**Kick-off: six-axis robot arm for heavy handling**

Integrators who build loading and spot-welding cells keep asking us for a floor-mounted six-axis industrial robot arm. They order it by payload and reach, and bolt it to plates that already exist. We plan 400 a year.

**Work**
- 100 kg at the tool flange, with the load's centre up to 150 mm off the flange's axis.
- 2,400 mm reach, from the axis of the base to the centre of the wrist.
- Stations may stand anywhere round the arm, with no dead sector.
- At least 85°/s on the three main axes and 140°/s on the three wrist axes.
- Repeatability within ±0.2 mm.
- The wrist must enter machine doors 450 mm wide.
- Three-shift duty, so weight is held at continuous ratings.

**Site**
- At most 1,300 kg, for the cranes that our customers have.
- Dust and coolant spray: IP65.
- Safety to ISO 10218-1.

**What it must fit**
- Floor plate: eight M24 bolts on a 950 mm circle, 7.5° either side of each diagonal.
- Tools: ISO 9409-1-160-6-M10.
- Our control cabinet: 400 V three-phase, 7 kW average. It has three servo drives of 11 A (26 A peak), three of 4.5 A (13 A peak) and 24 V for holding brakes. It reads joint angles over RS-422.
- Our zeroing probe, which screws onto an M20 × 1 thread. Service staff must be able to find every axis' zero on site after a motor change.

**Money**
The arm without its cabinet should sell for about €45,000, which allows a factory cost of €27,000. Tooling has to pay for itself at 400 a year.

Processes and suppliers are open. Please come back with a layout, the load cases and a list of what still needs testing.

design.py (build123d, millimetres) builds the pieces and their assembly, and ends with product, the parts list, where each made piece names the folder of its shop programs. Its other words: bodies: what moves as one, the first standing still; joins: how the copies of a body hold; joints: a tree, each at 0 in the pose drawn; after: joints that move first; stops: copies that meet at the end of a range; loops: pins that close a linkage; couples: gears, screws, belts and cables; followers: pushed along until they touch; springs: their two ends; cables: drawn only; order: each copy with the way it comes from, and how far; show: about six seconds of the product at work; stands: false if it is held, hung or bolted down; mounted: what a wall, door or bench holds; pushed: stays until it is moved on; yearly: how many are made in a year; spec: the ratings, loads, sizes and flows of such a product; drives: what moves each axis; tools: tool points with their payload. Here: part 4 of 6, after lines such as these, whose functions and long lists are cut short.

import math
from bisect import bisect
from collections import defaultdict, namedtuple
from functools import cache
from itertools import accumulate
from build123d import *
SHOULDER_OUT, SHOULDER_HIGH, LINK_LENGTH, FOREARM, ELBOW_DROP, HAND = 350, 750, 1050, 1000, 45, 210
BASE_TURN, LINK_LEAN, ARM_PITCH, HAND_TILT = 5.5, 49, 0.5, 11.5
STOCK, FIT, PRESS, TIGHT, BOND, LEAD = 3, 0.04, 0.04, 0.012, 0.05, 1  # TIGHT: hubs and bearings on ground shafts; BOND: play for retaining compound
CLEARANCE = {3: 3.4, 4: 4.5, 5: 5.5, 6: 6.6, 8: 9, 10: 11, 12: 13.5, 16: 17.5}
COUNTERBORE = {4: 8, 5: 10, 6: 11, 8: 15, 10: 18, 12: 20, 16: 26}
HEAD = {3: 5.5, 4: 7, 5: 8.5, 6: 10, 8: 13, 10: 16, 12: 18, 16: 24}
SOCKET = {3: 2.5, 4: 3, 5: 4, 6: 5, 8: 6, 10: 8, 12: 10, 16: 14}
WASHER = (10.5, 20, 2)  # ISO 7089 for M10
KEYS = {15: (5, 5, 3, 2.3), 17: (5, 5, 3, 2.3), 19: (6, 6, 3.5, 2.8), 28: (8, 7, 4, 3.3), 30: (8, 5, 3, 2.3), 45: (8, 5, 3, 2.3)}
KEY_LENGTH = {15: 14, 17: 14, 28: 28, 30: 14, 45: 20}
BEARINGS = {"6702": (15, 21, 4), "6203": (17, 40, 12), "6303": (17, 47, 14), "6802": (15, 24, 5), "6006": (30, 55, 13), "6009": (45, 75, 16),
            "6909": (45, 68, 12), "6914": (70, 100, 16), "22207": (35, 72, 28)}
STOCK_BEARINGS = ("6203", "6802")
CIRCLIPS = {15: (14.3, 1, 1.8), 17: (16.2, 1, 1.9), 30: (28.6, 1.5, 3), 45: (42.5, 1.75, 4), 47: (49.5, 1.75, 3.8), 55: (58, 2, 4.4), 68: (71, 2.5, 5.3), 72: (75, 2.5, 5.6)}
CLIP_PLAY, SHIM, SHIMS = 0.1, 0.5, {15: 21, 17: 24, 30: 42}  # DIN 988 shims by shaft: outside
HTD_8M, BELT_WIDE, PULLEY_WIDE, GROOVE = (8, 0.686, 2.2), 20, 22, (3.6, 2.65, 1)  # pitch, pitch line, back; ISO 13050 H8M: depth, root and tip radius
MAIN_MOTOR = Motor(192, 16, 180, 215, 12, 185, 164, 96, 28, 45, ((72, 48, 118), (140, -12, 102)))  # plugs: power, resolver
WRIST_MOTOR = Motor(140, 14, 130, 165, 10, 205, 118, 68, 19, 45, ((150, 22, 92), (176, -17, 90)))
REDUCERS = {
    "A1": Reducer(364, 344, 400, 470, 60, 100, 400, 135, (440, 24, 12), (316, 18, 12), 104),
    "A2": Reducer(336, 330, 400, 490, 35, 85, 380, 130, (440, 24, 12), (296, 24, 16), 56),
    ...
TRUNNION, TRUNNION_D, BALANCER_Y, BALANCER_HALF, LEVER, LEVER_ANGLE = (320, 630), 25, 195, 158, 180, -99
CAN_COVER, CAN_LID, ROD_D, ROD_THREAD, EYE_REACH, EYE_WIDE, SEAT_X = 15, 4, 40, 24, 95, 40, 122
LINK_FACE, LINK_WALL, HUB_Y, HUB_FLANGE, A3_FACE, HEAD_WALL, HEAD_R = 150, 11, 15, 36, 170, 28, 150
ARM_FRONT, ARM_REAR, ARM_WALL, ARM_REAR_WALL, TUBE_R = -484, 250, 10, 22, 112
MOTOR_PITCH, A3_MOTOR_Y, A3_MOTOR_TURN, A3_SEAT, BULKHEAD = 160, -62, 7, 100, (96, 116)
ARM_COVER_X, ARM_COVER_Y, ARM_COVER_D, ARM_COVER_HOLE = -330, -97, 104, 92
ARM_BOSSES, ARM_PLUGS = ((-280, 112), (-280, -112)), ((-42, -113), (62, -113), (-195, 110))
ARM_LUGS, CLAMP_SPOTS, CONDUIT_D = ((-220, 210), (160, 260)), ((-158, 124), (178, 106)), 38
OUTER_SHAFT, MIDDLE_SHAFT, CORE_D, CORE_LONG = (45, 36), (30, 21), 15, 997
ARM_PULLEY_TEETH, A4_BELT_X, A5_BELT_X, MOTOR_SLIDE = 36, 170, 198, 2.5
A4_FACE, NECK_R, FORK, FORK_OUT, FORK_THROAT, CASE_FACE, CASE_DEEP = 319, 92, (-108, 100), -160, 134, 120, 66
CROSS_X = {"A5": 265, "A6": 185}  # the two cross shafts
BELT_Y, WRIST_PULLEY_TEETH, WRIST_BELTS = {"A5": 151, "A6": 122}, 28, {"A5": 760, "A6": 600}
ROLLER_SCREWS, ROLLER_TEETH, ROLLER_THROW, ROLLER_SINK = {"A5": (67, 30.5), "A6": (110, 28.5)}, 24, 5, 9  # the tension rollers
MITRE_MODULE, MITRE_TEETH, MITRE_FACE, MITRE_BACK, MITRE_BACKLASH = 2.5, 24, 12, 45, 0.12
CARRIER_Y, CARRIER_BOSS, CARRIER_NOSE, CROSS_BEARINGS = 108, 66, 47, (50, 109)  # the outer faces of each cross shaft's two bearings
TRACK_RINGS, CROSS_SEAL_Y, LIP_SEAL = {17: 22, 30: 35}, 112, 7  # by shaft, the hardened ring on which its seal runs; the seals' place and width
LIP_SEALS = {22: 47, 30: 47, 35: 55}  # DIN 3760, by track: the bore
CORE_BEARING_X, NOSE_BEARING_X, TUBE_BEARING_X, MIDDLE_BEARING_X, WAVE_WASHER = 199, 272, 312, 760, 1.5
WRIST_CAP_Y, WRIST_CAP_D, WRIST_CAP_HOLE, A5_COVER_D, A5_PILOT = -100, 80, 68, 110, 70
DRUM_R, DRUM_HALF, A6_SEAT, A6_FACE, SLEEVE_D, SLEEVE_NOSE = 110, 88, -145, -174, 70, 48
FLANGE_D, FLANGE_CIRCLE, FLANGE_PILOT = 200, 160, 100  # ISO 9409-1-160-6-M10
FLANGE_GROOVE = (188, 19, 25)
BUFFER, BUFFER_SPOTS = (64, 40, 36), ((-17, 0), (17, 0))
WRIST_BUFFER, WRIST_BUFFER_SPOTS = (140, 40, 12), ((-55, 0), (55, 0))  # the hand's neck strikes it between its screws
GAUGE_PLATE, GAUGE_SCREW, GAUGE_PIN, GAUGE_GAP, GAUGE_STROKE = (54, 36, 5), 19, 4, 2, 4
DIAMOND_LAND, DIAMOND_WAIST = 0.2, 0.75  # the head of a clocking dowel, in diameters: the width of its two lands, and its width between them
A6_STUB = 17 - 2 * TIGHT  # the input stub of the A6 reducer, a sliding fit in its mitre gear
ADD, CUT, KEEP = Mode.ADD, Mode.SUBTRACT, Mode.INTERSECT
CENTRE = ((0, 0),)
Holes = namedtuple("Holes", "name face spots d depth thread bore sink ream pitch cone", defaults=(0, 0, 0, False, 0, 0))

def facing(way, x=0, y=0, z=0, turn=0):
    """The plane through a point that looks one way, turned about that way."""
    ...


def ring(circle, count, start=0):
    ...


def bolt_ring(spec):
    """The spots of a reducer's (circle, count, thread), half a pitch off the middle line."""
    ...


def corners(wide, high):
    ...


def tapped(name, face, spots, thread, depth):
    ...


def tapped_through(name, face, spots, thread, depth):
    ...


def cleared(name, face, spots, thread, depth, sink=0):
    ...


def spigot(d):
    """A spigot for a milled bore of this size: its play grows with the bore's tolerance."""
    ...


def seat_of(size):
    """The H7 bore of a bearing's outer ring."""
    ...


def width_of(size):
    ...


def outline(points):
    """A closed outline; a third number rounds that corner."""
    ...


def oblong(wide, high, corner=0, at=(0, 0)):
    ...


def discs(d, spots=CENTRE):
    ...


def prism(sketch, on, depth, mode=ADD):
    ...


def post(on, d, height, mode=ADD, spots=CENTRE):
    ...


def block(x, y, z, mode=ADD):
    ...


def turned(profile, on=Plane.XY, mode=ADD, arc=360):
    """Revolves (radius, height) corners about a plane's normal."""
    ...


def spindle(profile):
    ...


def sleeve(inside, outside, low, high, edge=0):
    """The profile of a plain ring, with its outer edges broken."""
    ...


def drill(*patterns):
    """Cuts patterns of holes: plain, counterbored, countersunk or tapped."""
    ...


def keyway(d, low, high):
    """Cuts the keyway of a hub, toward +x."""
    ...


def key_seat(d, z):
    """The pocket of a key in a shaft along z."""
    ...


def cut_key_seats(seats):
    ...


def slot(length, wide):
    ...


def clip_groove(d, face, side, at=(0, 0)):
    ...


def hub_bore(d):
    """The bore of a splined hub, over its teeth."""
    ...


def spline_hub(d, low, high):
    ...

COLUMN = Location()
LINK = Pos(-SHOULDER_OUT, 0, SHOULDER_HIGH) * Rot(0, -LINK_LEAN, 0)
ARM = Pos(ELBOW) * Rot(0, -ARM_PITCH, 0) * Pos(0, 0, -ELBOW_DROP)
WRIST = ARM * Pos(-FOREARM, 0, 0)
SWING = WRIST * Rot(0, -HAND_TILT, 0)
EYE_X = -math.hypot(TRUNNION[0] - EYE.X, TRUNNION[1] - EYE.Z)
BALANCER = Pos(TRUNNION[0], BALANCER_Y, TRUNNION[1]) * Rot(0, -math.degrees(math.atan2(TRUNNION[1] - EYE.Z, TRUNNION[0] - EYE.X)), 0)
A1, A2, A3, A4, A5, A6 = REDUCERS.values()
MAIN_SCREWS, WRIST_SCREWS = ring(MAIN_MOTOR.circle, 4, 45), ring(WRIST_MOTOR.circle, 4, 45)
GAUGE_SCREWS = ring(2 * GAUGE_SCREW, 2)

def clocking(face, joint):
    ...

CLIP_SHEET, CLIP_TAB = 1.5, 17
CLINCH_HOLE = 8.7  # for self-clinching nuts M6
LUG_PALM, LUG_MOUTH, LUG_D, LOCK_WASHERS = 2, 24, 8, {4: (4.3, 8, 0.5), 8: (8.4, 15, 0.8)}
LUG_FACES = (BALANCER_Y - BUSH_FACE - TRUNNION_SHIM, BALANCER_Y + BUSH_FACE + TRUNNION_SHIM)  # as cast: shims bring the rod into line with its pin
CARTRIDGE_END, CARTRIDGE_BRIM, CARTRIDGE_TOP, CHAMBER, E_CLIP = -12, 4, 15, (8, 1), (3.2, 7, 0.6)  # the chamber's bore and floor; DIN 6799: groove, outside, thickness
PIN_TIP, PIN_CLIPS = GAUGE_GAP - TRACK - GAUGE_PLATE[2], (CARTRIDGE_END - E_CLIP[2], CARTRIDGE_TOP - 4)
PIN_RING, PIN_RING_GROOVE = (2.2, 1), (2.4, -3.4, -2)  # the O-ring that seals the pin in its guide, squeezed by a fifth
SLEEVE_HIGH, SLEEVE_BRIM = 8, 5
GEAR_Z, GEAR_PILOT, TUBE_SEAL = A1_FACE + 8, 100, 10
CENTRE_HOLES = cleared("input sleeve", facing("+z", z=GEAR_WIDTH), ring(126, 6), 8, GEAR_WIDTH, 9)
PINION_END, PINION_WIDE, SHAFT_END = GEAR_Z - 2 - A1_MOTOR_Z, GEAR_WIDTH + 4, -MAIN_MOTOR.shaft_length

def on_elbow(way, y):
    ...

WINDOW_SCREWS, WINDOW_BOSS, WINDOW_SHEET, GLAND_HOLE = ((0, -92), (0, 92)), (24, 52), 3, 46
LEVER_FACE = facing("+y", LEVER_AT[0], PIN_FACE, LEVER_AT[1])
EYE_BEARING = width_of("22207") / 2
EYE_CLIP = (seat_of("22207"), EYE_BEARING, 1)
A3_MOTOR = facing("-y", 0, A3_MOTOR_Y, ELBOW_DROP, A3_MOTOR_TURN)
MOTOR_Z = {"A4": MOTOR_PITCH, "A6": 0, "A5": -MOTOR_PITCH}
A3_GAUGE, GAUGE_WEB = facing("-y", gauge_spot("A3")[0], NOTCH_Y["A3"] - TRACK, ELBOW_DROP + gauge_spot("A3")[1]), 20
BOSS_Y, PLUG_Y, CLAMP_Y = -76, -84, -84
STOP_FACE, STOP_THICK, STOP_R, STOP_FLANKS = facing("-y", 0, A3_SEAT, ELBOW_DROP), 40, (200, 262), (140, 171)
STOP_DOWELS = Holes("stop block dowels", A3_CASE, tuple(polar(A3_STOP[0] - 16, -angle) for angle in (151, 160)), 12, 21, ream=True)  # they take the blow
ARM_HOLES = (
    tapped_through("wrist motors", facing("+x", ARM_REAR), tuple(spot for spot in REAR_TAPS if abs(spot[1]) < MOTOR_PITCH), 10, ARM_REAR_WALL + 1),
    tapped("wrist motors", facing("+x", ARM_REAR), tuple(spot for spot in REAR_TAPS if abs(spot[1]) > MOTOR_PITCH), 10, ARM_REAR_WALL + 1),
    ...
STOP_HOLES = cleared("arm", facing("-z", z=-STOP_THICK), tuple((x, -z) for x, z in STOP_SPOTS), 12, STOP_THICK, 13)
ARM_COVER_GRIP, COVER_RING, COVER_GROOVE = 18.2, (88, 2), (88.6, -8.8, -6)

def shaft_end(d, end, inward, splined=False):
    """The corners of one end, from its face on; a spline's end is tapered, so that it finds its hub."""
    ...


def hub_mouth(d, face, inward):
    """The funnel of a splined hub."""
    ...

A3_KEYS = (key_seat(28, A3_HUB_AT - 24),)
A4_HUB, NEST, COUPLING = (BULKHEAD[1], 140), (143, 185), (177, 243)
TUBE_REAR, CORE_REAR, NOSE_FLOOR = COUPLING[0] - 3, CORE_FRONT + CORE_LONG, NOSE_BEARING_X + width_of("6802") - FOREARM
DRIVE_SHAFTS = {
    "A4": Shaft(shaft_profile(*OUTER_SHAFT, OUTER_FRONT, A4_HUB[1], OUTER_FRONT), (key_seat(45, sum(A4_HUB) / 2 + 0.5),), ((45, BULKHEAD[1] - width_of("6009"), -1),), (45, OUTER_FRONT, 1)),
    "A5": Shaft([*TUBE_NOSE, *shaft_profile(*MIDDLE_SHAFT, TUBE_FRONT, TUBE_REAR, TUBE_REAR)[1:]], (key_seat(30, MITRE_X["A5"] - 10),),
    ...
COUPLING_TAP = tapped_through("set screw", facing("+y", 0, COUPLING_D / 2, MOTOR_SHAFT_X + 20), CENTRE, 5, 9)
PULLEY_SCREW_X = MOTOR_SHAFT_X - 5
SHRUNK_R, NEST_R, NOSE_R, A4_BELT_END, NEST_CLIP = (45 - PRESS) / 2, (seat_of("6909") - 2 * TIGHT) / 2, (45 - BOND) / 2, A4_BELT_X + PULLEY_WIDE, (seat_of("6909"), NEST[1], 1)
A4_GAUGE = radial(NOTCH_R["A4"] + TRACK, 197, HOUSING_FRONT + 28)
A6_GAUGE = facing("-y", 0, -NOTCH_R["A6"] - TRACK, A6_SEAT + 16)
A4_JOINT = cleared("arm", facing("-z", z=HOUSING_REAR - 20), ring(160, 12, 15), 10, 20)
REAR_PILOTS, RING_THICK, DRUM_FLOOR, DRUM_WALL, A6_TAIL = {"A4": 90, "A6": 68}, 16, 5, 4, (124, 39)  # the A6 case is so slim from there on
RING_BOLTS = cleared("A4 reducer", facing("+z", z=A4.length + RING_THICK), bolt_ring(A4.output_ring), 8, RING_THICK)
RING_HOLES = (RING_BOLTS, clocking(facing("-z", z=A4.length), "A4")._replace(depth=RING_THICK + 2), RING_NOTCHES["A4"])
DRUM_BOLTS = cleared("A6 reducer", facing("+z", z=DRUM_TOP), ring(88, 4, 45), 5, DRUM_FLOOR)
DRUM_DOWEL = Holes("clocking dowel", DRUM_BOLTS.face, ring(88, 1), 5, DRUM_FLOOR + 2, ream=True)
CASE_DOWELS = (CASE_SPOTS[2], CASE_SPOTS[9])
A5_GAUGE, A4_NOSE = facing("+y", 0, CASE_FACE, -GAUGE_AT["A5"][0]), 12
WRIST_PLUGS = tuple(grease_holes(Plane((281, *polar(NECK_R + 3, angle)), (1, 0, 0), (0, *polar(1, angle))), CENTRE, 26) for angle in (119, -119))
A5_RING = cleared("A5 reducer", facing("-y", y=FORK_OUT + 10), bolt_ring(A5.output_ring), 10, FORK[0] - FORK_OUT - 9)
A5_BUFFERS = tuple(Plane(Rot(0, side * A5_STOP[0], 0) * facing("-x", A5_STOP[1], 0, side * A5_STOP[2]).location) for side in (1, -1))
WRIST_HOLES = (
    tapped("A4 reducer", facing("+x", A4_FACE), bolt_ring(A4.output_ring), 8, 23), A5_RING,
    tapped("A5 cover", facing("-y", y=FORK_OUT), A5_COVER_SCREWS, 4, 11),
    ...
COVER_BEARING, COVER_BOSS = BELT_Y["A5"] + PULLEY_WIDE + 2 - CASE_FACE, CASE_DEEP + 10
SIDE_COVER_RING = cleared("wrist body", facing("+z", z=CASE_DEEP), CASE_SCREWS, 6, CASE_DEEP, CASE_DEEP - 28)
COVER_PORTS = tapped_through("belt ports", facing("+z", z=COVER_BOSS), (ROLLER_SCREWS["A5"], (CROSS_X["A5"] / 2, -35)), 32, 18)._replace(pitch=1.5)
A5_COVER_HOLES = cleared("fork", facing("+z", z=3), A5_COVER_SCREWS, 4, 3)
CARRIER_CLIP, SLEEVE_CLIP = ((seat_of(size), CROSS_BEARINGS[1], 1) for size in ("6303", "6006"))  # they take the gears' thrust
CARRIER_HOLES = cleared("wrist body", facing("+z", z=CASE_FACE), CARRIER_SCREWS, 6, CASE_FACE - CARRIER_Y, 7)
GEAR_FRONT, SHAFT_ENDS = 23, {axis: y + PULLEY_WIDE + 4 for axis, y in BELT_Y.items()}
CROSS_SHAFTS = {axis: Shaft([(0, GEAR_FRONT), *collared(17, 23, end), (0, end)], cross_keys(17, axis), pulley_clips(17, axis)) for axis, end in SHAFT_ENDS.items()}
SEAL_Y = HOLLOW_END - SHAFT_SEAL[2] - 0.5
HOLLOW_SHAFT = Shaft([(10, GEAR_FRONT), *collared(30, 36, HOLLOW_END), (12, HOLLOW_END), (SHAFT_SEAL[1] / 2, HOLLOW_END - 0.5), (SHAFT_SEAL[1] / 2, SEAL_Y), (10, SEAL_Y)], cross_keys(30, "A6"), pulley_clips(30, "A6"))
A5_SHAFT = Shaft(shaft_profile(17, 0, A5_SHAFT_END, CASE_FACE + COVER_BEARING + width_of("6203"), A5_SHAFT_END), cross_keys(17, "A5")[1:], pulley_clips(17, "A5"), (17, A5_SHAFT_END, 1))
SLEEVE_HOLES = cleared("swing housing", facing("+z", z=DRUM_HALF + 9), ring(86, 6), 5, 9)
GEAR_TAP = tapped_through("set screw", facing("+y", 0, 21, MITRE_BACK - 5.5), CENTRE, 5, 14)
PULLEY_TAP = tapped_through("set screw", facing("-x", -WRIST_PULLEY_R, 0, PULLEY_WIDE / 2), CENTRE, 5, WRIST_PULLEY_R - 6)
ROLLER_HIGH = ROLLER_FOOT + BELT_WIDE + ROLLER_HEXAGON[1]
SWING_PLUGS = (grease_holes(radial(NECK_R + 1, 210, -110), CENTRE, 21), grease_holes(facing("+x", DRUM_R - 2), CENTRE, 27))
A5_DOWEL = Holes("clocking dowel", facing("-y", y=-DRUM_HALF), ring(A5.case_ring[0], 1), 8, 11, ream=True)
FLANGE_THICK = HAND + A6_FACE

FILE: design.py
FLANGE_PROFILE = [(0, -4), (19, -4), (20 - FIT / 2, -3), (20 - FIT / 2, 0), (88, 0), (90, 2), (90, 7), (FLANGE_D / 2 - 1, 13), (FLANGE_D / 2, 14), (FLANGE_D / 2, FLANGE_THICK - 1), (FLANGE_D / 2 - 1, FLANGE_THICK),
                  (FLANGE_PILOT / 2 + 1, FLANGE_THICK), (FLANGE_PILOT / 2, FLANGE_THICK - 1), (FLANGE_PILOT / 2, FLANGE_THICK - 8), (0, FLANGE_THICK - 8)]
FLANGE_RING = cleared("A6 reducer", facing("+z", z=FLANGE_THICK - 8), bolt_ring(A6.output_ring), 10, FLANGE_THICK - 8, 11)
FLANGE_HOLES = (FLANGE_RING, tapped("tool", facing("+z", z=FLANGE_THICK), ring(FLANGE_CIRCLE, 6, 30), 10, 18),
                Holes("dowel", facing("+z", z=FLANGE_THICK), ((FLANGE_CIRCLE / 2, 0),), 10, 14, ream=True))
FLANGE_DOWEL = clocking(facing("-z"), "A6")


def make_tool_flange():
    """ISO 9409-1-160-6-M10, with its 100 H7 centring bore and 10 H7 dowel hole."""
    with BuildPart() as flange:
        turned(FLANGE_PROFILE)
        turned(sleeve(FLANGE_GROOVE[0], FLANGE_D + 2, *FLANGE_GROOVE[1:]), mode=CUT)
        drill(*FLANGE_HOLES, FLANGE_DOWEL)
    return flange.part


# ================================================================ bought parts
def hex_socket(flats, top, deep):
    with BuildSketch() as socket:
        RegularPolygon(flats / 2, 6, major_radius=False)
    prism(socket.sketch, Plane.XY.offset(top), -deep, CUT)


@cache
def make_screw(d, length):
    """ISO 4762."""
    tip, r = min(0.6, 0.12 * d), HEAD[d] / 2
    with BuildPart() as screw:
        turned([(0, -length), (d / 2 - tip, -length), (d / 2, tip - length), (d / 2, 0), (r, 0), (r, 0.9 * d), (0.88 * r, d), (0, d)])
        hex_socket(SOCKET[d], d, 0.55 * d)
    return screw.part


def make_set_screw(length):
    """ISO 4026, M5."""
    with BuildPart() as screw:
        turned([(0, -length), (1.9, -length), (2.5, 0.6 - length), (2.5, 0), (0, 0)])
        hex_socket(2.5, 0, 0.39 * length)
    return screw.part


def make_dowel(d, length):
    """ISO 2338."""
    return spindle(sleeve(0, d, 0, length, d / 10))


def make_diamond_pin(d, length):
    """A dowel that clocks a joint beside its pilot: the head bears on two lands, and is free along x, toward the pilot."""
    half = [(wide * d / 2, side * d / 2) for wide, side in ((DIAMOND_LAND, -1), (DIAMOND_WAIST, 0), (DIAMOND_LAND, 1))]
    with BuildPart() as pin:
        turned(sleeve(0, d - FIT / 2, length / 2, length, d / 10))
        prism(outline(half + [(-x, -y) for x, y in half]), Plane.XY, length, KEEP)
        turned(sleeve(0, d + PRESS / 2, 0, length / 2, d / 10))
    return pin.part


def make_circlip(d):
    groove, thick, wide = CIRCLIPS[d]
    with BuildPart() as clip:
        turned(sleeve(*sorted((groove, groove + math.copysign(2 * wide, d - groove))), 0, thick), facing("+z", turn=8), arc=344)
    return clip.part


def make_flat_ring(inside, outside, thick):
    return spindle(sleeve(inside, outside, 0, thick))


def make_wave_washer():
    return make_flat_ring(19, seat_of("6802") - 0.5, WAVE_WASHER)


def make_o_ring(inside, cord):
    with BuildPart() as seal:
        Torus((inside + cord) / 2, cord / 2)
    return seal.part


def make_clinch_nut():
    return spindle([(3, -0.9), (CLINCH_HOLE / 2, -0.9), (CLINCH_HOLE / 2, 0), (5.5, 0), (5.5, 4), (3, 4)])

def make_nut(d, flats, high):
    """ISO 4032."""
    edge = 0.062 * flats
    with BuildPart() as nut:
        with BuildSketch():
            RegularPolygon(flats / 2, 6, major_radius=False)
        extrude(amount=high)
        turned([(d / 2, 0), (flats / 2, 0), (0.58 * flats, edge), (0.58 * flats, high - edge), (flats / 2, high), (d / 2, high)], mode=KEEP)
    return nut.part


def make_key(d):
    """DIN 6885 A, as it lies in a shaft along z."""
    wide, high, deep, _ = KEYS[d]
    with BuildPart() as key:
        prism(slot(KEY_LENGTH[d], wide), Plane((d / 2 - deep, 0, 0), (0, 0, 1), (1, 0, 0)), high)
    return key.part


def make_bearing(size, outer):
    inside, outside, wide = BEARINGS[size]
    split, ball = round(inside + 0.32 * (outside - inside), 1), 0.9 if size in STOCK_BEARINGS else round(0.1 * (outside - inside), 1)
    with BuildPart() as half:
        turned(sleeve(split + 0.4, outside, 0, wide, 0.3) if outer else sleeve(inside, split, 0, wide))
        with Locations((0, 0, wide / 2)):
            Torus(split / 2, ball + 0.06 * outer, mode=CUT if outer else ADD)
    return half.part


def make_lip_seal(shaft, outside, wide):
    """Its lip is drawn free, 0.6 under the shaft's radius."""
    r, R = shaft / 2, outside / 2
    return spindle([(R, 0), (R, wide), (r + 1, wide), (r + 1, 0.6 * wide), (r - 0.6, 0.3 * wide), (r + 1.5, 0.1 * wide), (r + 2, 0.75 * wide), (R - 1.5, 0.75 * wide), (R - 1.5, 0)])


def make_slim_seal(shaft, outside, wide):
    """Its lip is drawn free, 0.3 under the shaft's radius."""
    r, R = shaft / 2, (outside + PRESS) / 2
    return spindle([(R, 0), (R, wide), (r + 0.8, wide), (r + 0.8, 0.6 * wide), (r - 0.3, 0.2 * wide), (r + 0.8, 0)])


# ---------------------------------------------------------------- servo motors: flange on z = 0, shaft down, plugs on +x
def shield(motor):
    """Where the rear bearing shield begins."""
    return round(0.67 * motor.length)


def notched(motor, square, notch):
    with BuildSketch() as sketch:
        add(oblong(square, square, 6))
        with Locations(*ring(motor.circle + 1.41 * notch, 4, 45)):
            RectangleRounded(notch + 26, notch + 26, 10, mode=CUT)
    return sketch.sketch


def socket_plane(motor, k):
    """The mouth of the power (0) or resolver (1) socket."""
    z, y, x = motor.plugs[k]
    return facing("-y", x, y - 32, z) if motor is MAIN_MOTOR else facing("-z", x, y, z - 32)


def sunk_screws(face, spots, d):
    """The heads of a motor's own screws, which lie in counterbores."""
    post(face, COUNTERBORE[d], -d - 1, CUT, spots)
    post(face.offset(-0.5), HEAD[d], -d - 0.5, spots=spots)
    post(face, SOCKET[d], -0.6 * d, CUT, spots)


def make_motor_housing(motor):
    wall = shield(motor)
    with BuildPart() as housing:
        prism(oblong(motor.square, motor.square, 20 if motor is MAIN_MOTOR else 10), Plane.XY, motor.flange)
        post(Plane.XY, spigot(motor.spigot), -4)
        prism(notched(motor, motor.square - 6, 30), Plane.XY, wall)
        prism(notched(motor, motor.square - (16 if motor is MAIN_MOTOR else 2), 30), Plane.XY.offset(wall), motor.length - wall - (33 if motor is MAIN_MOTOR else 6))
        for way, side in (("+y", 1), ("-y", -1)):
            for x in (-0.16, 0.16):
                prism(oblong(6, wall - 34, 2, (x * motor.square, -side * (wall / 2 + 8))), facing(way, y=side * (motor.square / 2 - 3)), -2, CUT)
        if motor is MAIN_MOTOR:
            sunk_screws(Plane.XY.offset(motor.length - 33), ((-80, -52), (-52, 80), (80, 52), (52, -80)), 5)
        else:
            terminals = facing("+x", motor.square / 2 + 1, 0, wall + 27)
            prism(oblong(88, 56, 4), terminals, -6)
            sunk_screws(terminals, corners(80, 44), 4)
        for k, (z, y, x) in enumerate(motor.plugs):
            prism(oblong(34, 34, 4, (y, z)), facing("+x", motor.square / 2 - 12), 13)
            prism(oblong(26, 26, 6, (y, z)), facing("+x", motor.square / 2 - 12), x + 25 - motor.square / 2)
            post(socket_plane(motor, k), 23, -32)
        r = motor.shaft / 2
        turned([(0, -5), (r + 1.5, -5), (r + 1.5, 0), (r + 16, 0), (r + 16, 16), (motor.stator / 2, 16), (motor.stator / 2, wall - 2), (r + 16, wall - 2), (r + 16, wall + 14),
                (0.36 * motor.stator, wall + 14), (0.36 * motor.stator, motor.length), (0, motor.length)], mode=CUT)
        for spot in ring(motor.circle, 4, 45):
            hole = CLEARANCE[motor.screw]
            prism(discs(hole) if motor is MAIN_MOTOR else slot(hole + 2 * MOTOR_SLIDE, hole), facing("+z", *spot, turn=90), motor.flange, CUT)
    return housing.part


def make_motor_cover(motor):
    top = motor.length
    with BuildPart() as cover:
        if motor is MAIN_MOTOR:
            cross = lambda a, b: outline([p for x, y in ((1, 1), (-1, -1)) for p in ((x * a, -y * b, 4), (x * a, y * b, 4), (x * (b + 6), y * (b + 14)), (x * b, y * a, 4), (-x * b, y * a, 4), (-x * (b + 6), y * (b + 14)))])
            loft([Plane.XY.offset(top - 33) * cross(80, 44), Plane.XY.offset(top) * cross(68, 38)], ruled=True)
            turned([(0, top), (19, top), (19, top + 8), (15, top + 8), (15, top + 14, 2), (0, top + 14)])
            post(Plane.XY.offset(top - 33), 0.72 * motor.stator - 18, 28, CUT)
            sunk_screws(Plane.XY.offset(top), ring(128, 4, 30), 4)
        else:
            prism(notched(motor, motor.square - 2, 30), Plane.XY.offset(top - 6), 6)
            turned([(0, top), (45, top), (43, top + 17, 7), (24, top + 17), (23, top + 24, 2), (0, top + 24)])
            post(Plane.XY.offset(top - 6), 70, 18, CUT)
        block((-9, 9), (-1, 1), (top + (12 if motor is MAIN_MOTOR else 22), top + 30), CUT)
    return cover.part


def make_motor_stator(motor):
    r, R, top = motor.rotor / 2 + 1, motor.stator / 2, shield(motor) - 6
    return spindle([(r, 32), (r + 4, 32), (r + 4, 20, 5), (R - 8, 20, 5), (R - 8, 32), (R, 32), (R, top - 12), (R - 8, top - 12), (R - 8, top, 5), (r + 4, top, 5), (r + 4, top - 12), (r, top - 12)])


def make_motor_rotor(motor):
    r, wall, (wide, high, deep, _) = motor.shaft / 2, shield(motor), KEYS[motor.shaft]
    tap = 10 if motor is MAIN_MOTOR else 6
    with BuildPart() as rotor:
        turned([(0, SHAFT_END + 22), (tap / 2, SHAFT_END + 22), (tap / 2, SHAFT_END), (r - 1, SHAFT_END), (r - 0.005, SHAFT_END + 1), (r - 0.005, -5), (r + 1, -5), (r + 1, 16), (r + 5, 16), (r + 5, 32), (motor.rotor / 2, 32),
                (motor.rotor / 2, wall - 18), (r + 5, wall - 18), (r + 5, wall - 2), (r + 1, wall - 2), (r + 1, wall + 38), (6, wall + 38), (6, motor.length - 7), (0, motor.length - 7)])
        prism(slot(30, wide), Plane((r - deep, 0, -23), (0, 0, 1), (1, 0, 0)), high)
    return rotor.part


def make_motor_bearing(motor):
    return spindle(sleeve(motor.shaft + 2.06, motor.shaft + 32, 0, 16, 0.5))


def make_motor_brake(motor):
    """Permanent-magnet holding brake, released by 24 V."""
    r, R = motor.shaft / 2 + 1.5, 0.3 * motor.stator
    return spindle([(r, 0), (R, 0), (R, 14), (R - 3, 14), (R - 3, 15), (R, 15), (R, 22), (r, 22)])


def make_motor_resolver(motor):
    return spindle([(motor.shaft / 2 + 2, 0), (26, 0), (26, 17), (6.3, 17), (6.3, 3), (motor.shaft / 2 + 2, 3)])


PLUGS = {"Power plug": (29, 80), "Resolver plug": (26, 62)}


def make_plug(name):
    """M23 cable plug; its nut is screwed 10 over the socket."""
    r, long = PLUGS[name][0] / 2, PLUGS[name][1] - 10
    return spindle([(11.5, -10), (r, -10), (r, 10), (r - 1.5, 11), (r - 1.5, long - 20), (r - 0.5, long - 19), (r - 0.5, long - 5), (r - 4, long), (0, long), (0, 0), (11.5, 0)])


# ---------------------------------------------------------------- cycloidal reducers: output face on z = 0, body up
THROUGH_BOLTED = ("A1", "A4")
CASE_SINK, O_RING_AT = {"A2": 13, "A5": 9}, 6
NOSE_CLIP, NOSE_SEAL = (seat_of("6006"), TUBE_BEARING_X - A4_FACE, -1), 11


def races(unit):
    """Where the case begins, where the output's front step ends, and the half height and width of a main bearing."""
    return (4 if unit.flange_from < 40 and unit is not A2 and unit is not A6 else 8), 22, max(round(0.016 * unit.core), 3), round(0.15 * unit.length)


def bearing_heights(unit):
    _, step, _, wide = races(unit)
    return step + 3, unit.length - 10 - wide


def output_length(axis):
    """The case is closed at the back, unless something is bolted to the output from there."""
    return REDUCERS[axis].length - (0 if axis in (*THROUGH_BOLTED, *REAR_PILOTS) else 7)


def case_holes(axis):
    unit = REDUCERS[axis]
    return cleared("case", facing("-z", z=unit.flange_from), bolt_ring(unit.case_ring), unit.case_ring[2], unit.flange_to - unit.flange_from, CASE_SINK.get(axis, 0))


def output_holes(axis):
    unit = REDUCERS[axis]
    if axis in THROUGH_BOLTED:
        return (cleared("output", facing("+z", z=unit.length), bolt_ring(unit.output_ring), unit.output_ring[2], unit.length),)
    spots = [(bolt_ring(unit.output_ring), unit.output_ring[2]), *([(MAIN_SCREWS, 12)] if axis == "A2" else [])]
    rear = [tapped_through("notch drum", facing("+z", z=unit.length), DRUM_BOLTS.spots, 5, 10)] if axis == "A6" else []
    return (*(tapped_through("output", facing("-z"), ring_spots, d, 20 if axis == "A5" else 2 * d) for ring_spots, d in spots), *rear)


def make_reducer_case(axis):
    unit = REDUCERS[axis]
    start, step, half, wide = races(unit)
    with BuildPart() as case:
        post(Plane.XY.offset(start), unit.nose, unit.flange_to - start)
        turned(sleeve(0, unit.flange, unit.flange_from, unit.flange_to, 1))
        turned(sleeve(0, spigot(unit.body), unit.flange_to - 2, A6_TAIL[1] if axis == "A6" else unit.length - 1, 1))
        if axis == "A6":
            turned(sleeve(0, A6_TAIL[0], unit.flange_to, unit.length - 1, 1))
        turned(sleeve(unit.body - 4.8, unit.body + 2, unit.flange_to + O_RING_AT - 2, unit.flange_to + O_RING_AT + 2), mode=CUT)
        post(Plane.XY, unit.core + 1, output_length(axis) + 1, CUT)
        post(Plane.XY, unit.hub + 1, unit.length, CUT)
        post(Plane.XY, unit.output + 1, step + 0.5, CUT)
        post(Plane.XY.offset(start), unit.output + 10, 8, CUT)
        for z in bearing_heights(unit):
            post(Plane.XY.offset(z), unit.core + 2 * half, wide, CUT)
        drill(case_holes(axis))
        if axis == "A5":
            post(Plane.XY, A5_DOWEL.d + FIT / 2, unit.flange_to, CUT, A5_DOWEL.spots)
    return case.part


def make_reducer_output(axis):
    unit = REDUCERS[axis]
    _, step, half, wide = races(unit)
    with BuildPart() as output:
        post(Plane.XY, spigot(unit.output), step)
        post(Plane.XY, unit.core, output_length(axis))
        for z in bearing_heights(unit):
            turned(sleeve(unit.core - 2 * half - 0.06, unit.core + 2, z - 0.03, z + wide + 0.03), mode=CUT)
        if axis in ("A3", "A4"):
            turned(sleeve(0, spigot(140), -5, 1, 0.5) if axis == "A3" else sleeve(0, 80 - FIT, -A4_NOSE, 1, 0.5))
        if axis in REAR_PILOTS:
            turned(sleeve(0, REAR_PILOTS[axis] - FIT, unit.length - 1, unit.length + 4, 0.5))
            for dowel, z, deep in ((clocking(Plane.XY, axis), 0, 11), (DRUM_DOWEL if axis == "A6" else RING_HOLES[1], unit.length, -11)):
                post(Plane.XY.offset(z), dowel.d + FIT / 2, deep, CUT, dowel.spots)
        start = INPUT_FROM[axis]
        post(Plane.XY.offset(start - 0.5), unit.hub + 0.06, unit.length + 10, CUT)
        post(Plane.XY.offset(unit.length / 2 - 0.05), unit.hub + 9, 8.1, CUT)
        for d, deep in OUTPUT_RECESS[axis]:
            post(Plane.XY.offset(-A4_NOSE), d, deep + A4_NOSE, CUT)
        drill(*output_holes(axis))
        if axis == "A4":
            clip_groove(*NOSE_CLIP)
    return output.part


INPUT_FROM = {"A1": -8, "A2": 8, "A3": 30, "A4": 20, "A5": 20, "A6": 26}
OUTPUT_RECESS = {"A1": ((150, 8),), "A2": ((MAIN_MOTOR.spigot, 5), (40, 8)), "A3": (), "A4": ((seat_of("6006"), NOSE_CLIP[1] + width_of("6006")), (LIP_SEALS[30], NOSE_SEAL + LIP_SEAL), (40, 20)),
                 "A5": ((A5_PILOT, 7),), "A6": ((40, 5),)}
SLEEVE_TAPS = tapped_through("centre gear", facing("-z", z=-8), CENTRE_HOLES.spots, 8, 14)


def make_reducer_input(axis):
    unit = REDUCERS[axis]
    top = unit.length
    with BuildPart() as hub:
        post(Plane.XY.offset(INPUT_FROM[axis]), unit.hub, top - INPUT_FROM[axis])
        post(Plane.XY.offset(top / 2), unit.hub + 8, 8)
        if axis == "A1":
            post(Plane.XY.offset(-8), 146, 14)
            post(Plane.XY.offset(-14), GEAR_PILOT - FIT, 6)
            post(Plane.XY.offset(-14), 84, top + 14, CUT)
            drill(SLEEVE_TAPS)
        elif axis == "A6":
            apex = -A6_FACE
            turned([(0, top), (12, top), (12, apex - MITRE_BACK - SHIM), (A6_STUB / 2, apex - MITRE_BACK - SHIM), *shaft_end(A6_STUB - TIGHT, apex - GEAR_FRONT, -1)[::-1], (0, apex - GEAR_FRONT)])
            cut_key_seats([key_seat(17, apex - MITRE_BACK + 10)])
        elif axis in ("A4", "A5"):
            d, low, mouth = (45, top - 40, top - 8) if axis == "A4" else (17, top - 30, top)
            turned([(0, low), (hub_bore(d) / 2, low), *hub_mouth(d, mouth, -1)[::-1], (d / 2 + 2.5, top + 0.5), (0, top + 0.5)], mode=CUT)
            spline_hub(d, low, top)
            if axis == "A4":
                post(Plane.XY, OUTER_SHAFT[1], top, CUT)
        else:
            low, high = (0, 1 - SHAFT_END) if axis == "A2" else (top - 44, top)
            post(Plane.XY.offset(low), 28 + FIT, high - low, CUT)
            keyway(28, low, high)
    return hub.part


def make_reducer_bearing(axis):
    unit = REDUCERS[axis]
    _, _, half, wide = races(unit)
    return spindle(sleeve(unit.core - 2 * half, unit.core + 2 * half, 0, wide, 0.5))


def make_reducer_o_ring(axis):
    """3 mm cord, squeezed to 2.4 between the case's groove and its bore."""
    return make_o_ring(REDUCERS[axis].body - 5.4, 3)


def make_reducer_seal(axis):
    return make_lip_seal(spigot(REDUCERS[axis].output), REDUCERS[axis].output + 10 + PRESS, 8)


# ================================================================ the copies, in the order in which they go together
# All screws go in with threadlocker, and flat faces of the gear rooms and boxes get liquid sealant; neither is drawn, nor the grease
PLACES, BODIES, JOINS, ORDER = defaultdict(list), defaultdict(list, base=[]), [], []
FLIP = Rot(180, 0, 0)


def put(piece, body, place):
    PLACES[piece].append(place)
    BODIES[body].append(name := f"{piece}-{len(PLACES[piece])}")
    return name


def on(frame, plane):
    return frame * plane.location


def point(frame, *xyz):
    return [round(v, 3) for v in (frame * Pos(*xyz)).position]


def way(frame, xyz=(0, 0, 1)):
    return [round(v, 6) for v in (frame * Pos(*xyz)).position - frame.position]


def step(names, frame=None, travel=0, along=(0, 0, 1)):
    """One step of the assembly: the copies come in from the way that z of a frame points."""
    names = [names] if isinstance(names, str) else list(names)
    return {"put": names, "from": way(frame, Vector(along).normalized()), "travel": travel} if frame else {"put": names}


def fit(piece, body, place, travel, along=(0, 0, 1), into=(), how="press"):
    """Places one copy, and gives its step."""
    name = put(piece, body, place)
    JOINS.extend([name, other, how] for other in into)
    return step(name, place, travel, along)


def sidestep(straight, *moves):
    """A step that comes in from the side first."""
    return {"put": straight["put"], "path": [[round(v * straight["travel"], 3) for v in straight["from"]], *(list(move) for move in moves)]}


def group(name, *steps):
    ORDER.append({"group": name, "steps": list(steps)})
    return "@" + name


def screws(body, face, spots, d, length, past=10):
    return step([put(f"Screw M{d}x{length}", body, face * Pos(*spot)) for spot in spots], face, length + past)


def bolt(body, frame, holes, length, past=10):
    """A screw in each hole of a pattern."""
    d = next(size for size, hole in CLEARANCE.items() if hole == holes.d)
    return screws(body, on(frame, holes.face.offset(-holes.sink)), holes.spots, d, length, past)


def bolt_aside(body, frame, holes, length, aside):
    """Screws with something above them: each is brought in from the side that aside() gives for its spot."""
    sides = defaultdict(list)
    for spot in holes.spots:
        sides[tuple(way(on(frame, holes.face), (*aside(*spot), 0)))].append(spot)
    return [sidestep(bolt(body, frame, holes._replace(spots=spots), length, holes.sink + 0.5), side) for side, spots in sides.items()]


def bearing(size, housing, shaft, place, travel, along=(0, 0, 1), held=(None, "press")):
    """Both rings of a bearing; housing and shaft are (body, copy). The inner ring is pressed on, and the outer one slides into its bore."""
    rings = [put(f"Bearing {size} {side}", body, place) for side, (body, _) in (("outer", housing), ("inner", shaft))]
    JOINS.extend([ring_name, copy, how] for ring_name, (_, copy), how in zip(rings, (housing, shaft), held) if how)
    return step(rings, place, travel, along)


def circlip(clip, body, holder, frame, travel, along=None):
    """A circlip (size, face, side) on z of a frame; it comes from the side on which it lies, unless a way is given."""
    d, face, side = clip
    return fit(f"Circlip {d}", body, frame * Pos(0, 0, min(face, face + side * CIRCLIPS[d][1])), travel, along or (0, 0, side), [holder], "snap")


def set_screw(body, frame, holes, shaft, length):
    """A set screw whose tip lies on a shaft along z of the frame."""
    return fit(f"Set screw M5x{length}", body, on(frame, holes.face.offset(shaft / 2 + length - (out := holes.face.origin.dot(holes.face.z_dir)))), max(out - shaft / 2 + 2, 15))


def mitre_gear(d, body, place, travel, shaft, keyed):
    """The shim, whose thickness is chosen to give the mesh its backlash, then the key, the gear and its set screw.
    The gear is pressed onto its shaft; on the stub of the A6 reducer, whose bearings must not take that force, it slides on by hand."""
    return [fit(f"Shim {d}", body, place * Pos(0, 0, MITRE_BACK), travel, DOWN), *keyed(), fit(f"Mitre gear {d}", body, place, travel, DOWN, [shaft] if shaft else []),
            set_screw(body, place, GEAR_TAP, d + TIGHT if shaft else A6_STUB, 10 if d < 30 else 5)]


def dowel(body, frame, holes, into):
    """A diamond pin of 8, pressed in by its shank, with its lands square to the line to the pilot."""
    return each("Dowel 8", body, on(frame, holes.face.offset(-10)), holes.spots, 20, [into])


def earth_lug(body, place, travel):
    return [fit("Earth lug", body, place, travel), fit("Lock washer M8", body, place * Pos(0, 0, LUG_PALM), travel), screws(body, place * Pos(0, 0, LUG_PALM + LOCK_WASHERS[8][2]), CENTRE, 8, 16, travel)]


def each(piece, body, face, spots, travel, into=()):
    """One copy at each spot of a face."""
    names = [put(piece, body, face * Pos(*spot)) for spot in spots]
    JOINS.extend([name, other, "press"] for name in names for other in into)
    return step(names, face, travel)


def key(d, body, shaft, seat, out=0):
    """A key in its seat; out is how far it travels along the shaft first, inside a housing."""
    place = shaft * Pos(0, 0, seat.floor.origin.Z)
    name = put(f"Key for {d}", body, place)
    return {"put": [name], "path": [way(place, (3.5, 0, 0)), way(place, (0, 0, out))]} if out else step(name, place, 20, (1, 0, 0))


def reducer(axis, case, output, hub, place, spin=0):
    unit = REDUCERS[axis]
    JOINS.append([f"{axis} reducer seal-1", f"{axis} reducer case-1", "press"])
    return [put(f"{axis} reducer case", case, place), put(f"{axis} reducer output", output, place), put(f"{axis} reducer input", hub, place * Rot(0, 0, spin)),
            put(f"{axis} reducer seal", case, place * Pos(0, 0, races(unit)[0])), put(f"{axis} O ring", case, place * Pos(0, 0, unit.flange_to + O_RING_AT)),
            *(put(f"{axis} main bearing", case, place * Pos(0, 0, z)) for z in bearing_heights(unit))]


MOTORS = {}


def motor(axis, body, place, spin=0):
    spec, size = (MAIN_MOTOR, "Main") if axis < "A4" else (WRIST_MOTOR, "Wrist")
    wall = shield(spec)
    names = [put(f"{size} motor {part}", body, place * Pos(0, 0, z)) for part, z in
             (("housing", 0), ("stator", 0), ("cover", 0), ("bearing", 0), ("bearing", wall - 2), ("brake", wall + 14), ("resolver", wall + 36))]
    names.append(put(f"{size} motor rotor", f"{axis} rotor", place * Rot(0, 0, spin)))
    MOTORS[axis] = (spec, body, place, names[1], names[-1])
    return names


def motor_fixings(axis, *way_in):
    """Four screws and two plugs; a motor that lies in a pocket has a way in for them."""
    spec, body, place, _, _ = MOTORS[axis]
    plugs = [fit(name, body, on(place, socket_plane(spec, k)), 12) for k, name in enumerate(PLUGS)]
    washers = [each("Washer M10", body, place * Pos(0, 0, spec.flange), WRIST_SCREWS, 40)] if spec is WRIST_MOTOR else []  # hardened; they bridge the flange's slots
    return [*washers, screws(body, place * Pos(0, 0, spec.flange + WASHER[2] * len(washers)), ring(spec.circle, 4, 45), spec.screw, 35, 400 if way_in else 10),
            *(sidestep(plug, *way_in) if way_in else plug for plug in plugs)]


GAUGES = {}


def gauge(axis, body, frame, face, notched_piece):
    """Plate, cartridge and cap; the pin is a body of its own."""
    top, pin = on(frame, face.offset(GAUGE_PLATE[2])), f"{axis} gauge"
    GAUGES[axis] = (body, top, n := len(GAUGES) + 1, notched_piece)
    clip = lambda z: fit("Gauge clip", pin, top * Pos(0, 0, z), 10, (-1, 0, 0), [f"Gauge pin-{n}"], "snap")
    plunger = group(f"{pin} pin", step(put("Gauge pin", pin, top)), fit("Gauge O ring", pin, top * Pos(0, 0, sum(PIN_RING_GROOVE[1:]) / 2), 20), clip(PIN_CLIPS[1]))
    cartridge = group(pin, step(put("Gauge cartridge", body, top)), fit("Gauge spring", body, top * Pos(0, 0, CHAMBER[1]), 20), step(plunger, top, 55), clip(PIN_CLIPS[0]))
    return [fit("Gauge plate", body, on(frame, face), 10), screws(body, top, GAUGE_SCREWS, 6, 12), step(cartridge, top, 40), fit("Gauge cap", body, top, 15)]


def plugs(piece, body, frame, face, spots=CENTRE, travel=25):
    return each(piece, body, on(frame, face), spots, travel)


def conduit_end(face):
    top = on(LINK, face.offset(WINDOW_SHEET))
    plate = fit("Conduit plate", "link", on(LINK, face), 20)
    return [plate, screws("link", top, WINDOW_SCREWS, 8, 16), fit("Conduit gland", "link", top, 20, into=plate["put"], how="snap")]


def conduit_clamp(body, place, along=(0, 0, 1)):
    return [fit("Conduit clamp", body, place, 120, along), screws(body, place * Pos(0, 0, CLIP_SHEET), CENTRE, 8, 12)]


def buffer(body, frame, face, piece="Buffer", spots=BUFFER_SPOTS):
    return [fit(piece, body, on(frame, face), 30), each("Buffer sleeve", body, on(frame, face), spots, 30), screws(body, on(frame, face.offset(SLEEVE_HIGH)), spots, 8, 20)]


DOWN = (0, 0, -1)
HALF_TOOTH = 180 / MITRE_TEETH
ALONG_ARM, ALONG_WRIST, ACROSS, SWING_ACROSS = on(ARM, facing("+x")), on(WRIST, facing("+x")), on(WRIST, facing("+y")), on(SWING, facing("+y"))

# ---------------------------------------------------------------- hand: swing housing, A5 and A6 reducers, tool flange
A5_UNIT, A6_UNIT, FLANGE = on(SWING, facing("+y", y=FORK[0])), SWING * Pos(0, 0, A6_FACE), on(SWING, facing("-z", z=A6_FACE))
a5_unit = reducer("A5", "swing", "wrist", "A5 input", A5_UNIT, HAND_TILT)
PLACES["A5 reducer output"][0] = on(WRIST, facing("+y", y=FORK[0]))
notch_drum = group("notch drum", step(put("Notch drum", "flange", A6_UNIT)), each("Dowel 5", "flange", on(A6_UNIT, DRUM_DOWEL.face) * FLIP, DRUM_DOWEL.spots, 40, ["Notch drum-1"]))
hand = group(
    "hand", step(put("Swing housing", "swing", SWING)),
    step(group("A6 gear", step(reducer("A6", "swing", "flange", "A6 input", A6_UNIT)), step(notch_drum, A6_UNIT, 120), bolt("flange", A6_UNIT, DRUM_BOLTS, 12),
               *mitre_gear(17, "A6 input", SWING * FLIP, 30, None, lambda: [key(17, "A6 input", SWING * FLIP, CROSS_SHAFTS["A6"].keys[0])])), SWING, 160, DOWN),
    bolt("swing", A6_UNIT, case_holes("A6"), 35),
    step(group("tool flange", step(put("Tool flange", "flange", FLANGE)), dowel("flange", FLANGE, FLANGE_DOWEL, "Tool flange-1")), FLANGE, 20), bolt("flange", FLANGE, FLANGE_RING, 35),
    dowel("swing", SWING, A5_DOWEL, "Swing housing-1"),
    step(a5_unit, A5_UNIT, 60, DOWN), bolt("swing", A5_UNIT, case_holes("A5"), 25),
    *(plugs("Grease plug", "swing", SWING, holes.face) for holes in SWING_PLUGS), *gauge("A6", "swing", SWING, A6_GAUGE, "Notch drum"))

# ---------------------------------------------------------------- wrist: fork, mitre gears, belts and A4 reducer
def cross_seal(d, housing, shaft, place):
    """The ring on the shaft, and the seal that runs on it, with its lip toward the gears."""
    return [fit(f"Track ring {d}", shaft[0], place, 80, into=[shaft[1]]), fit(f"Lip seal {TRACK_RINGS[d]}", housing[0], place * Pos(0, 0, CROSS_SEAL_Y), 80, into=[housing[1]])]


def wrist_pulley(d, axis, shaft, body, copy, place, flange_out=False):
    """A pulley with its key, circlips and set screw."""
    *inner, outer = shaft.clips
    seat = place * Pos(0, 0, BELT_Y[axis] + PULLEY_WIDE) * FLIP if flange_out else place * Pos(0, 0, BELT_Y[axis])
    return [*(circlip(clip, body, copy, place, 45, (0, 0, 1)) for clip in inner), key(d, body, place, shaft.keys[-1], 70), fit(f"Wrist pulley {d}", body, seat, 70, DOWN if flange_out else (0, 0, 1)),
            circlip(outer, body, copy, place, 50), set_screw(body, seat, PULLEY_TAP, d + TIGHT, 10)]


CROSSES = {axis: ACROSS * Pos(x, 0, 0) * Rot(0, 0, HALF_TOOTH) for axis, x in CROSS_X.items()}
HOLLOW, HOLLOW_SEATS = SWING_ACROSS * Rot(0, 0, HALF_TOOTH), (("swing", "Trunnion sleeve-1"), ("A6 hollow", "Hollow shaft-1"))
hollow_shaft = group(
    "hollow shaft", step(put("Trunnion sleeve", "swing", SWING_ACROSS)), bearing("6006", *HOLLOW_SEATS, HOLLOW * Pos(0, 0, CROSS_BEARINGS[0]), 80),
    fit("Hollow shaft", "A6 hollow", HOLLOW, 120, DOWN), *mitre_gear(30, "A6 hollow", HOLLOW, 30, "Hollow shaft-1", lambda: [key(30, "A6 hollow", HOLLOW, HOLLOW_SHAFT.keys[0], -30)]),
    fit("Hollow shaft spacer", "A6 hollow", HOLLOW, 90), bearing("6006", *HOLLOW_SEATS, HOLLOW * Pos(0, 0, CROSS_BEARINGS[1] - width_of("6006")), 60),
    circlip(SLEEVE_CLIP, *HOLLOW_SEATS[0], SWING_ACROSS, 45), fit("Shaft seal", "A6 hollow", HOLLOW * Pos(0, 0, SEAL_Y), 10, into=["Hollow shaft-1"]),
    *cross_seal(30, *HOLLOW_SEATS, HOLLOW))


def cross_shaft(axis):
    place, body, shaft = CROSSES[axis], f"{axis} cross", f"{axis} cross shaft-1"
    seats = ("wrist", "Bevel carrier-1"), (body, shaft)
    return [bearing("6303", *seats, place * Pos(0, 0, CROSS_BEARINGS[0]), 80), fit(f"{axis} cross shaft", body, place, 150, DOWN),
            *mitre_gear(17, body, place, 30, shaft, lambda: [key(17, body, place, CROSS_SHAFTS[axis].keys[0], -30)]), fit("Cross shaft spacer", body, place, 120),
            bearing("6303", *seats, place * Pos(0, 0, CROSS_BEARINGS[1] - width_of("6303")), 90), circlip(CARRIER_CLIP, *seats[0], place, 75),
            *cross_seal(17, *seats, place)]


def core_shaft():
    body, shaft, clips = "A6 rotor", "A6 drive shaft-1", DRIVE_SHAFTS["A6"].clips
    return group(
        "core shaft", step(put("A6 drive shaft", body, ALONG_ARM)), *(circlip(clip, body, shaft, ALONG_ARM, 140, DOWN) for clip in clips[:0:-1]),
        *mitre_gear(CORE_D, body, ALONG_WRIST * Pos(0, 0, CROSS_X["A6"]), 90, shaft, lambda: [key(CORE_D, body, ALONG_ARM, DRIVE_SHAFTS["A6"].keys[0])]),
        circlip(clips[0], body, shaft, ALONG_ARM, 20, DOWN), bearing("6802", ("wrist", "Wrist body-1"), (body, shaft), ALONG_WRIST * Pos(0, 0, CORE_BEARING_X), 20, DOWN),
        bearing("6802", ("A5 shaft", "A5 drive shaft-1"), (body, shaft), ALONG_WRIST * Pos(0, 0, NOSE_BEARING_X), 940))

def middle_shaft():
    """It goes into the A4 reducer, and with that over the core."""
    body, shaft, (front, rear) = "A5 shaft", "A5 drive shaft-1", DRIVE_SHAFTS["A5"].clips
    tube = group("middle shaft", step(put("A5 drive shaft", body, ALONG_ARM)), circlip(rear, body, shaft, ALONG_ARM, 60, DOWN),
                 bearing("6006", ("wrist", "A4 reducer output-1"), (body, shaft), ALONG_WRIST * Pos(0, 0, TUBE_BEARING_X), 60, DOWN), circlip(front, body, shaft, ALONG_ARM, 50),
                 fit("Core seal", body, ALONG_ARM * Pos(0, 0, NOSE_FLOOR + 1), 20, DOWN, [shaft]))
    return group("A4 gear", step(reducer("A4", "arm", "wrist", "A4 shaft", A4_UNIT)), fit("Lip seal 30", "wrist", A4_UNIT * Pos(0, 0, NOSE_SEAL), 40, DOWN, ["A4 reducer output-1"]),
                 step(tube, ALONG_ARM, 880, DOWN), circlip(NOSE_CLIP, "wrist", "A4 reducer output-1", A4_UNIT, 50),
                 *mitre_gear(30, body, ALONG_WRIST * Pos(0, 0, CROSS_X["A5"]), 50, shaft, lambda: [key(30, body, ALONG_ARM, DRIVE_SHAFTS["A5"].keys[0], -40)]))


def input_shaft():
    """It gets its pulley and its bearing on the bench, and then goes through the hollow shaft into the A5 reducer."""
    body, shaft = "A5 input", "A5 input shaft-1"
    return group("A5 input shaft", step(put("A5 input shaft", body, ACROSS)), *wrist_pulley(17, "A5", A5_SHAFT, body, shaft, ACROSS),
                 bearing("6203", ("wrist", "Side cover-1"), (body, shaft), SIDE_COVER * Pos(0, 0, COVER_BEARING), 20))  # it floats in the cover


def belt_drive(axis):
    """After the driven pulley, whose flange lies inward: the slack belt; the driving pulley, which slides into the belt; and the roller."""
    roller, raised = ACROSS * Pos(*ROLLER_SCREWS[axis], CASE_FACE), BELT_Y[axis] - BELT_Y["A6"]
    return [fit(f"{axis} wrist belt", "wrist", ACROSS * Pos(0, 0, BELT_Y[axis] + 1), 70),
            *wrist_pulley(17, axis, CROSS_SHAFTS[axis], f"{axis} cross", f"{axis} cross shaft-1", CROSSES[axis], True),
            *([fit("Roller spacer", "wrist", roller, 60)] if raised else []), fit("Tension roller", "wrist", roller * Pos(0, 0, raised), 50),
            screws("wrist", roller * Pos(0, 0, raised + ROLLER_HIGH - ROLLER_SINK), CENTRE, 8, 65 if raised else 35)]


def belt(piece, body, place):
    return {"put": [put(piece, body, place)], "in_place": "threaded"}


A4_UNIT, SIDE_COVER = ALONG_WRIST * Pos(0, 0, A4_FACE), ACROSS * Pos(0, 0, CASE_FACE)
A5_COVER_AT = on(WRIST, facing("-y", y=FORK_OUT))
wrist = group(
    "wrist", step(put("Wrist body", "wrist", WRIST)),
    fit("Wave washer", "wrist", ALONG_WRIST * Pos(0, 0, CORE_BEARING_X - WAVE_WASHER), 190), step(core_shaft(), ALONG_ARM, 190),
    dowel("wrist", WRIST, WRIST_HOLES[-1], "Wrist body-1"), step(middle_shaft(), ALONG_ARM, 950),
    bearing("6702", ("A5 shaft", "A5 drive shaft-1"), ("A6 rotor", "A6 drive shaft-1"), ALONG_WRIST * Pos(0, 0, MIDDLE_BEARING_X), 450),
    step(group("notch ring", step(put("Notch ring", "wrist", A4_UNIT)), dowel("wrist", A4_UNIT, RING_HOLES[1], "Notch ring-1")), ALONG_ARM, 830), bolt("wrist", A4_UNIT, RING_BOLTS, 110),
    step(group("bevel carrier", step(put("Bevel carrier", "wrist", ACROSS)), *cross_shaft("A6"), *cross_shaft("A5")), ACROSS, 110),
    bolt("wrist", ACROSS, CARRIER_HOLES, 16),
    *(item for face in A5_BUFFERS for item in buffer("wrist", WRIST, face, "Wrist buffer", WRIST_BUFFER_SPOTS)),
    step(hand, ALONG_WRIST, 220, DOWN), fit("A5 cover", "wrist", A5_COVER_AT, 70), bolt("wrist", A5_COVER_AT, A5_COVER_HOLES, 12), bolt("wrist", WRIST, A5_RING, 60),
    step(hollow_shaft, ACROSS, 175), bolt("swing", SWING_ACROSS, SLEEVE_HOLES, 20),
    bearing("6914", ("wrist", "Wrist body-1"), ("swing", "Trunnion sleeve-1"), ACROSS * Pos(0, 0, CASE_FACE - 17), 90),  # it floats in the fork
    *wrist_pulley(30, "A6", HOLLOW_SHAFT, *HOLLOW_SEATS[1], HOLLOW), *belt_drive("A6"), step(input_shaft(), ACROSS, 230), *belt_drive("A5"),
    each("Dowel", "wrist", SIDE_COVER * Pos(0, 0, -6), CASE_DOWELS, 60, ["Wrist body-1"]), fit("Side cover", "wrist", SIDE_COVER, 70),
    bolt("wrist", SIDE_COVER, SIDE_COVER_RING, 40, 20), plugs("Port plug", "wrist", SIDE_COVER, COVER_PORTS.face, COVER_PORTS.spots),  # once the A5 belt is tensioned
    *gauge("A5", "wrist", WRIST, A5_GAUGE, "Swing housing"), *(plugs("Grease plug", "wrist", WRIST, holes.face) for holes in WRIST_PLUGS),
    fit("Wrist cap", "wrist", on(WRIST, facing("-y", CROSS_X["A5"], WRIST_CAP_Y + 4)), 30, into=["Wrist body-1"], how="glue"))


# ---------------------------------------------------------------- arm: housing, shafts, belts, four motors and A3 reducer
def wrist_motor_place(axis):
    return on(ARM, facing("+x", ARM_REAR, 0, MOTOR_Z[axis], 180))


def belt_motor(axis):
    """It goes in slid toward the shafts, into the slack belt; then it is drawn out, and the belt's tension is read through the open middle bore."""
    place = wrist_motor_place(axis)
    names, pulley = motor(axis, "arm", place), place * Pos(0, 0, -ARM_REAR)
    return [step(group(f"{axis} motor", step(names), fit(f"{axis} motor pulley", f"{axis} rotor", pulley, 50, DOWN),
                       screws(f"{axis} rotor", pulley * Pos(0, 0, PULLEY_SCREW_X) * FLIP, CENTRE, 6, 20, 30)), place, 110), *motor_fixings(axis)]


A3_UNIT, A3_MOTOR_AT = on(ARM, facing("-y", 0, A3_FACE, ELBOW_DROP)), on(ARM, A3_MOTOR)
a3_unit = reducer("A3", "arm", "link", "A3 rotor", A3_UNIT, A3_MOTOR_TURN)
PLACES["A3 reducer output"][0] = on(LINK, on_elbow("-y", A3_FACE))
NEST_SEATS, A6_MOTOR_AT, ARM_COVER_AT = (("A4 shaft", "A4 shaft pulley-1"), ("A5 shaft", "A5 shaft pulley-1")), wrist_motor_place("A6"), on(ARM, facing("-y", ARM_COVER_X, ARM_COVER_Y + 5))
outer_shaft = group(
    "outer shaft", step(put("A4 drive shaft", "A4 shaft", ALONG_ARM)), circlip(DRIVE_SHAFTS["A4"].clips[0], "A4 shaft", "A4 drive shaft-1", ALONG_ARM, 50, (0, 0, 1)),
    bearing("6009", ("arm", "Arm housing-1"), ("A4 shaft", "A4 drive shaft-1"), ALONG_ARM * Pos(0, 0, BULKHEAD[1] - width_of("6009")), 50, held=("glue", "press")),  # retaining compound
    key(45, "A4 shaft", ALONG_ARM, DRIVE_SHAFTS["A4"].keys[0]), fit("A4 shaft pulley", "A4 shaft", ALONG_ARM, 30, into=["A4 drive shaft-1"]),
    bearing("6909", *NEST_SEATS, ALONG_ARM * Pos(0, 0, NEST[0]), 60, held=("press", "glue")), fit("Pulley spacer", "A5 shaft", ALONG_ARM, 50),  # retaining compound
    bearing("6909", *NEST_SEATS, ALONG_ARM * Pos(0, 0, NEST[1] - width_of("6909")), 30, held=("press", "glue")), circlip(NEST_CLIP, *NEST_SEATS[0], ALONG_ARM, 20), fit("A5 shaft pulley", "A5 shaft", ALONG_ARM, 60))
arm_cover = group("arm cover", step(put("Arm cover", "arm", ARM_COVER_AT)), fit("Cover O ring", "arm", ARM_COVER_AT * Pos(0, 0, sum(COVER_GROOVE[1:]) / 2), 25, DOWN))
JOINS.append(["Arm cover-1", "Arm housing-1", "snap"])
arm = group(
    "arm", step(put("Arm housing", "arm", ARM)),
    dowel("arm", ARM, ARM_HOLES[-1], "Arm housing-1"), fit("A4 housing", "arm", ALONG_WRIST, 20, DOWN), bolt("arm", ALONG_WRIST, A4_JOINT, 40), step(outer_shaft, ALONG_ARM, 920),
    belt("Arm belt", "arm", ALONG_ARM * Pos(0, 0, A4_BELT_X + 1) * Rot(0, 0, 90)), belt("Arm belt", "arm", ALONG_ARM * Pos(0, 0, A5_BELT_X + 1) * Rot(0, 0, -90)),
    *belt_motor("A4"), *belt_motor("A5"),
    step(group("A6 motor", step(motor("A6", "arm", A6_MOTOR_AT, 180)), fit("Coupling", "A6 rotor", ALONG_ARM, 50, DOWN), set_screw("A6 rotor", ALONG_ARM, COUPLING_TAP, 19 - 0.01, 5)), ALONG_ARM, 90),
    *motor_fixings("A6"), step(wrist, ALONG_ARM, 870, DOWN),
    # The screws of the A4 case stand in the open behind the wrist's neck; those behind the belt case take an angled key.
    *bolt_aside("arm", A4_UNIT, case_holes("A4"), 30, lambda x, y: (0, math.copysign(220, y))),
    each("Dowel 12", "arm", on(ARM, STOP_DOWELS.face.offset(-20)), STOP_DOWELS.spots, 30, ["Arm housing-1"]),
    fit("Stop block", "arm", on(ARM, STOP_FACE), 30, DOWN), bolt("arm", on(ARM, STOP_FACE), STOP_HOLES, 45),
    step(a3_unit, A3_UNIT, 70, DOWN), bolt("arm", A3_UNIT, case_holes("A3"), 55),
    step(group("A3 input shaft", step(put("A3 input shaft", "A3 rotor", A3_MOTOR_AT)), key(28, "A3 rotor", A3_MOTOR_AT, A3_KEYS[0])), A3_MOTOR_AT, 190),
    step(motor("A3", "arm", A3_MOTOR_AT), A3_MOTOR_AT, 75),
    *motor_fixings("A3"), step(arm_cover, ARM_COVER_AT, 30),
    plugs("Screw plug", "arm", ARM, facing("-y", y=PLUG_Y), ARM_PLUGS), plugs("Collar plug M10", "arm", ARM, facing("-y", y=BOSS_Y), ARM_BOSSES),
    *gauge("A3", "arm", ARM, A3_GAUGE, "Link arm"), *gauge("A4", "arm", ALONG_WRIST, A4_GAUGE, "Notch ring"))
CLAMPS = [on(ARM, facing("-y", x, CLAMP_Y, z, turn)) for (x, z), turn in zip(CLAMP_SPOTS, (8, 100))]

# ---------------------------------------------------------------- balancer
CAN_AXIS, EYE_AT = on(BALANCER, facing("+x")), on(BALANCER, facing("+y", EYE_X))
ROD, LEVER_PIN_AT = CAN_AXIS * Pos(0, 0, EYE_X + EYE_REACH), on(LINK, LEVER_FACE)
TRUNNIONS = [on(COLUMN, facing(side, TRUNNION[0], y, TRUNNION[1])) for side, y in zip(("-y", "+y"), LUG_FACES)]
rod = group(
    "rod", step(put("Rod eye", "rod", EYE_AT)), bearing("22207", ("rod", "Rod eye-1"), ("link", "Lever pin-1"), EYE_AT * Pos(0, 0, -EYE_BEARING), 40, held=(None, None)),
    circlip(EYE_CLIP, "rod", "Rod eye-1", EYE_AT, 20), fit("Balancer rod", "rod", ROD, 50))
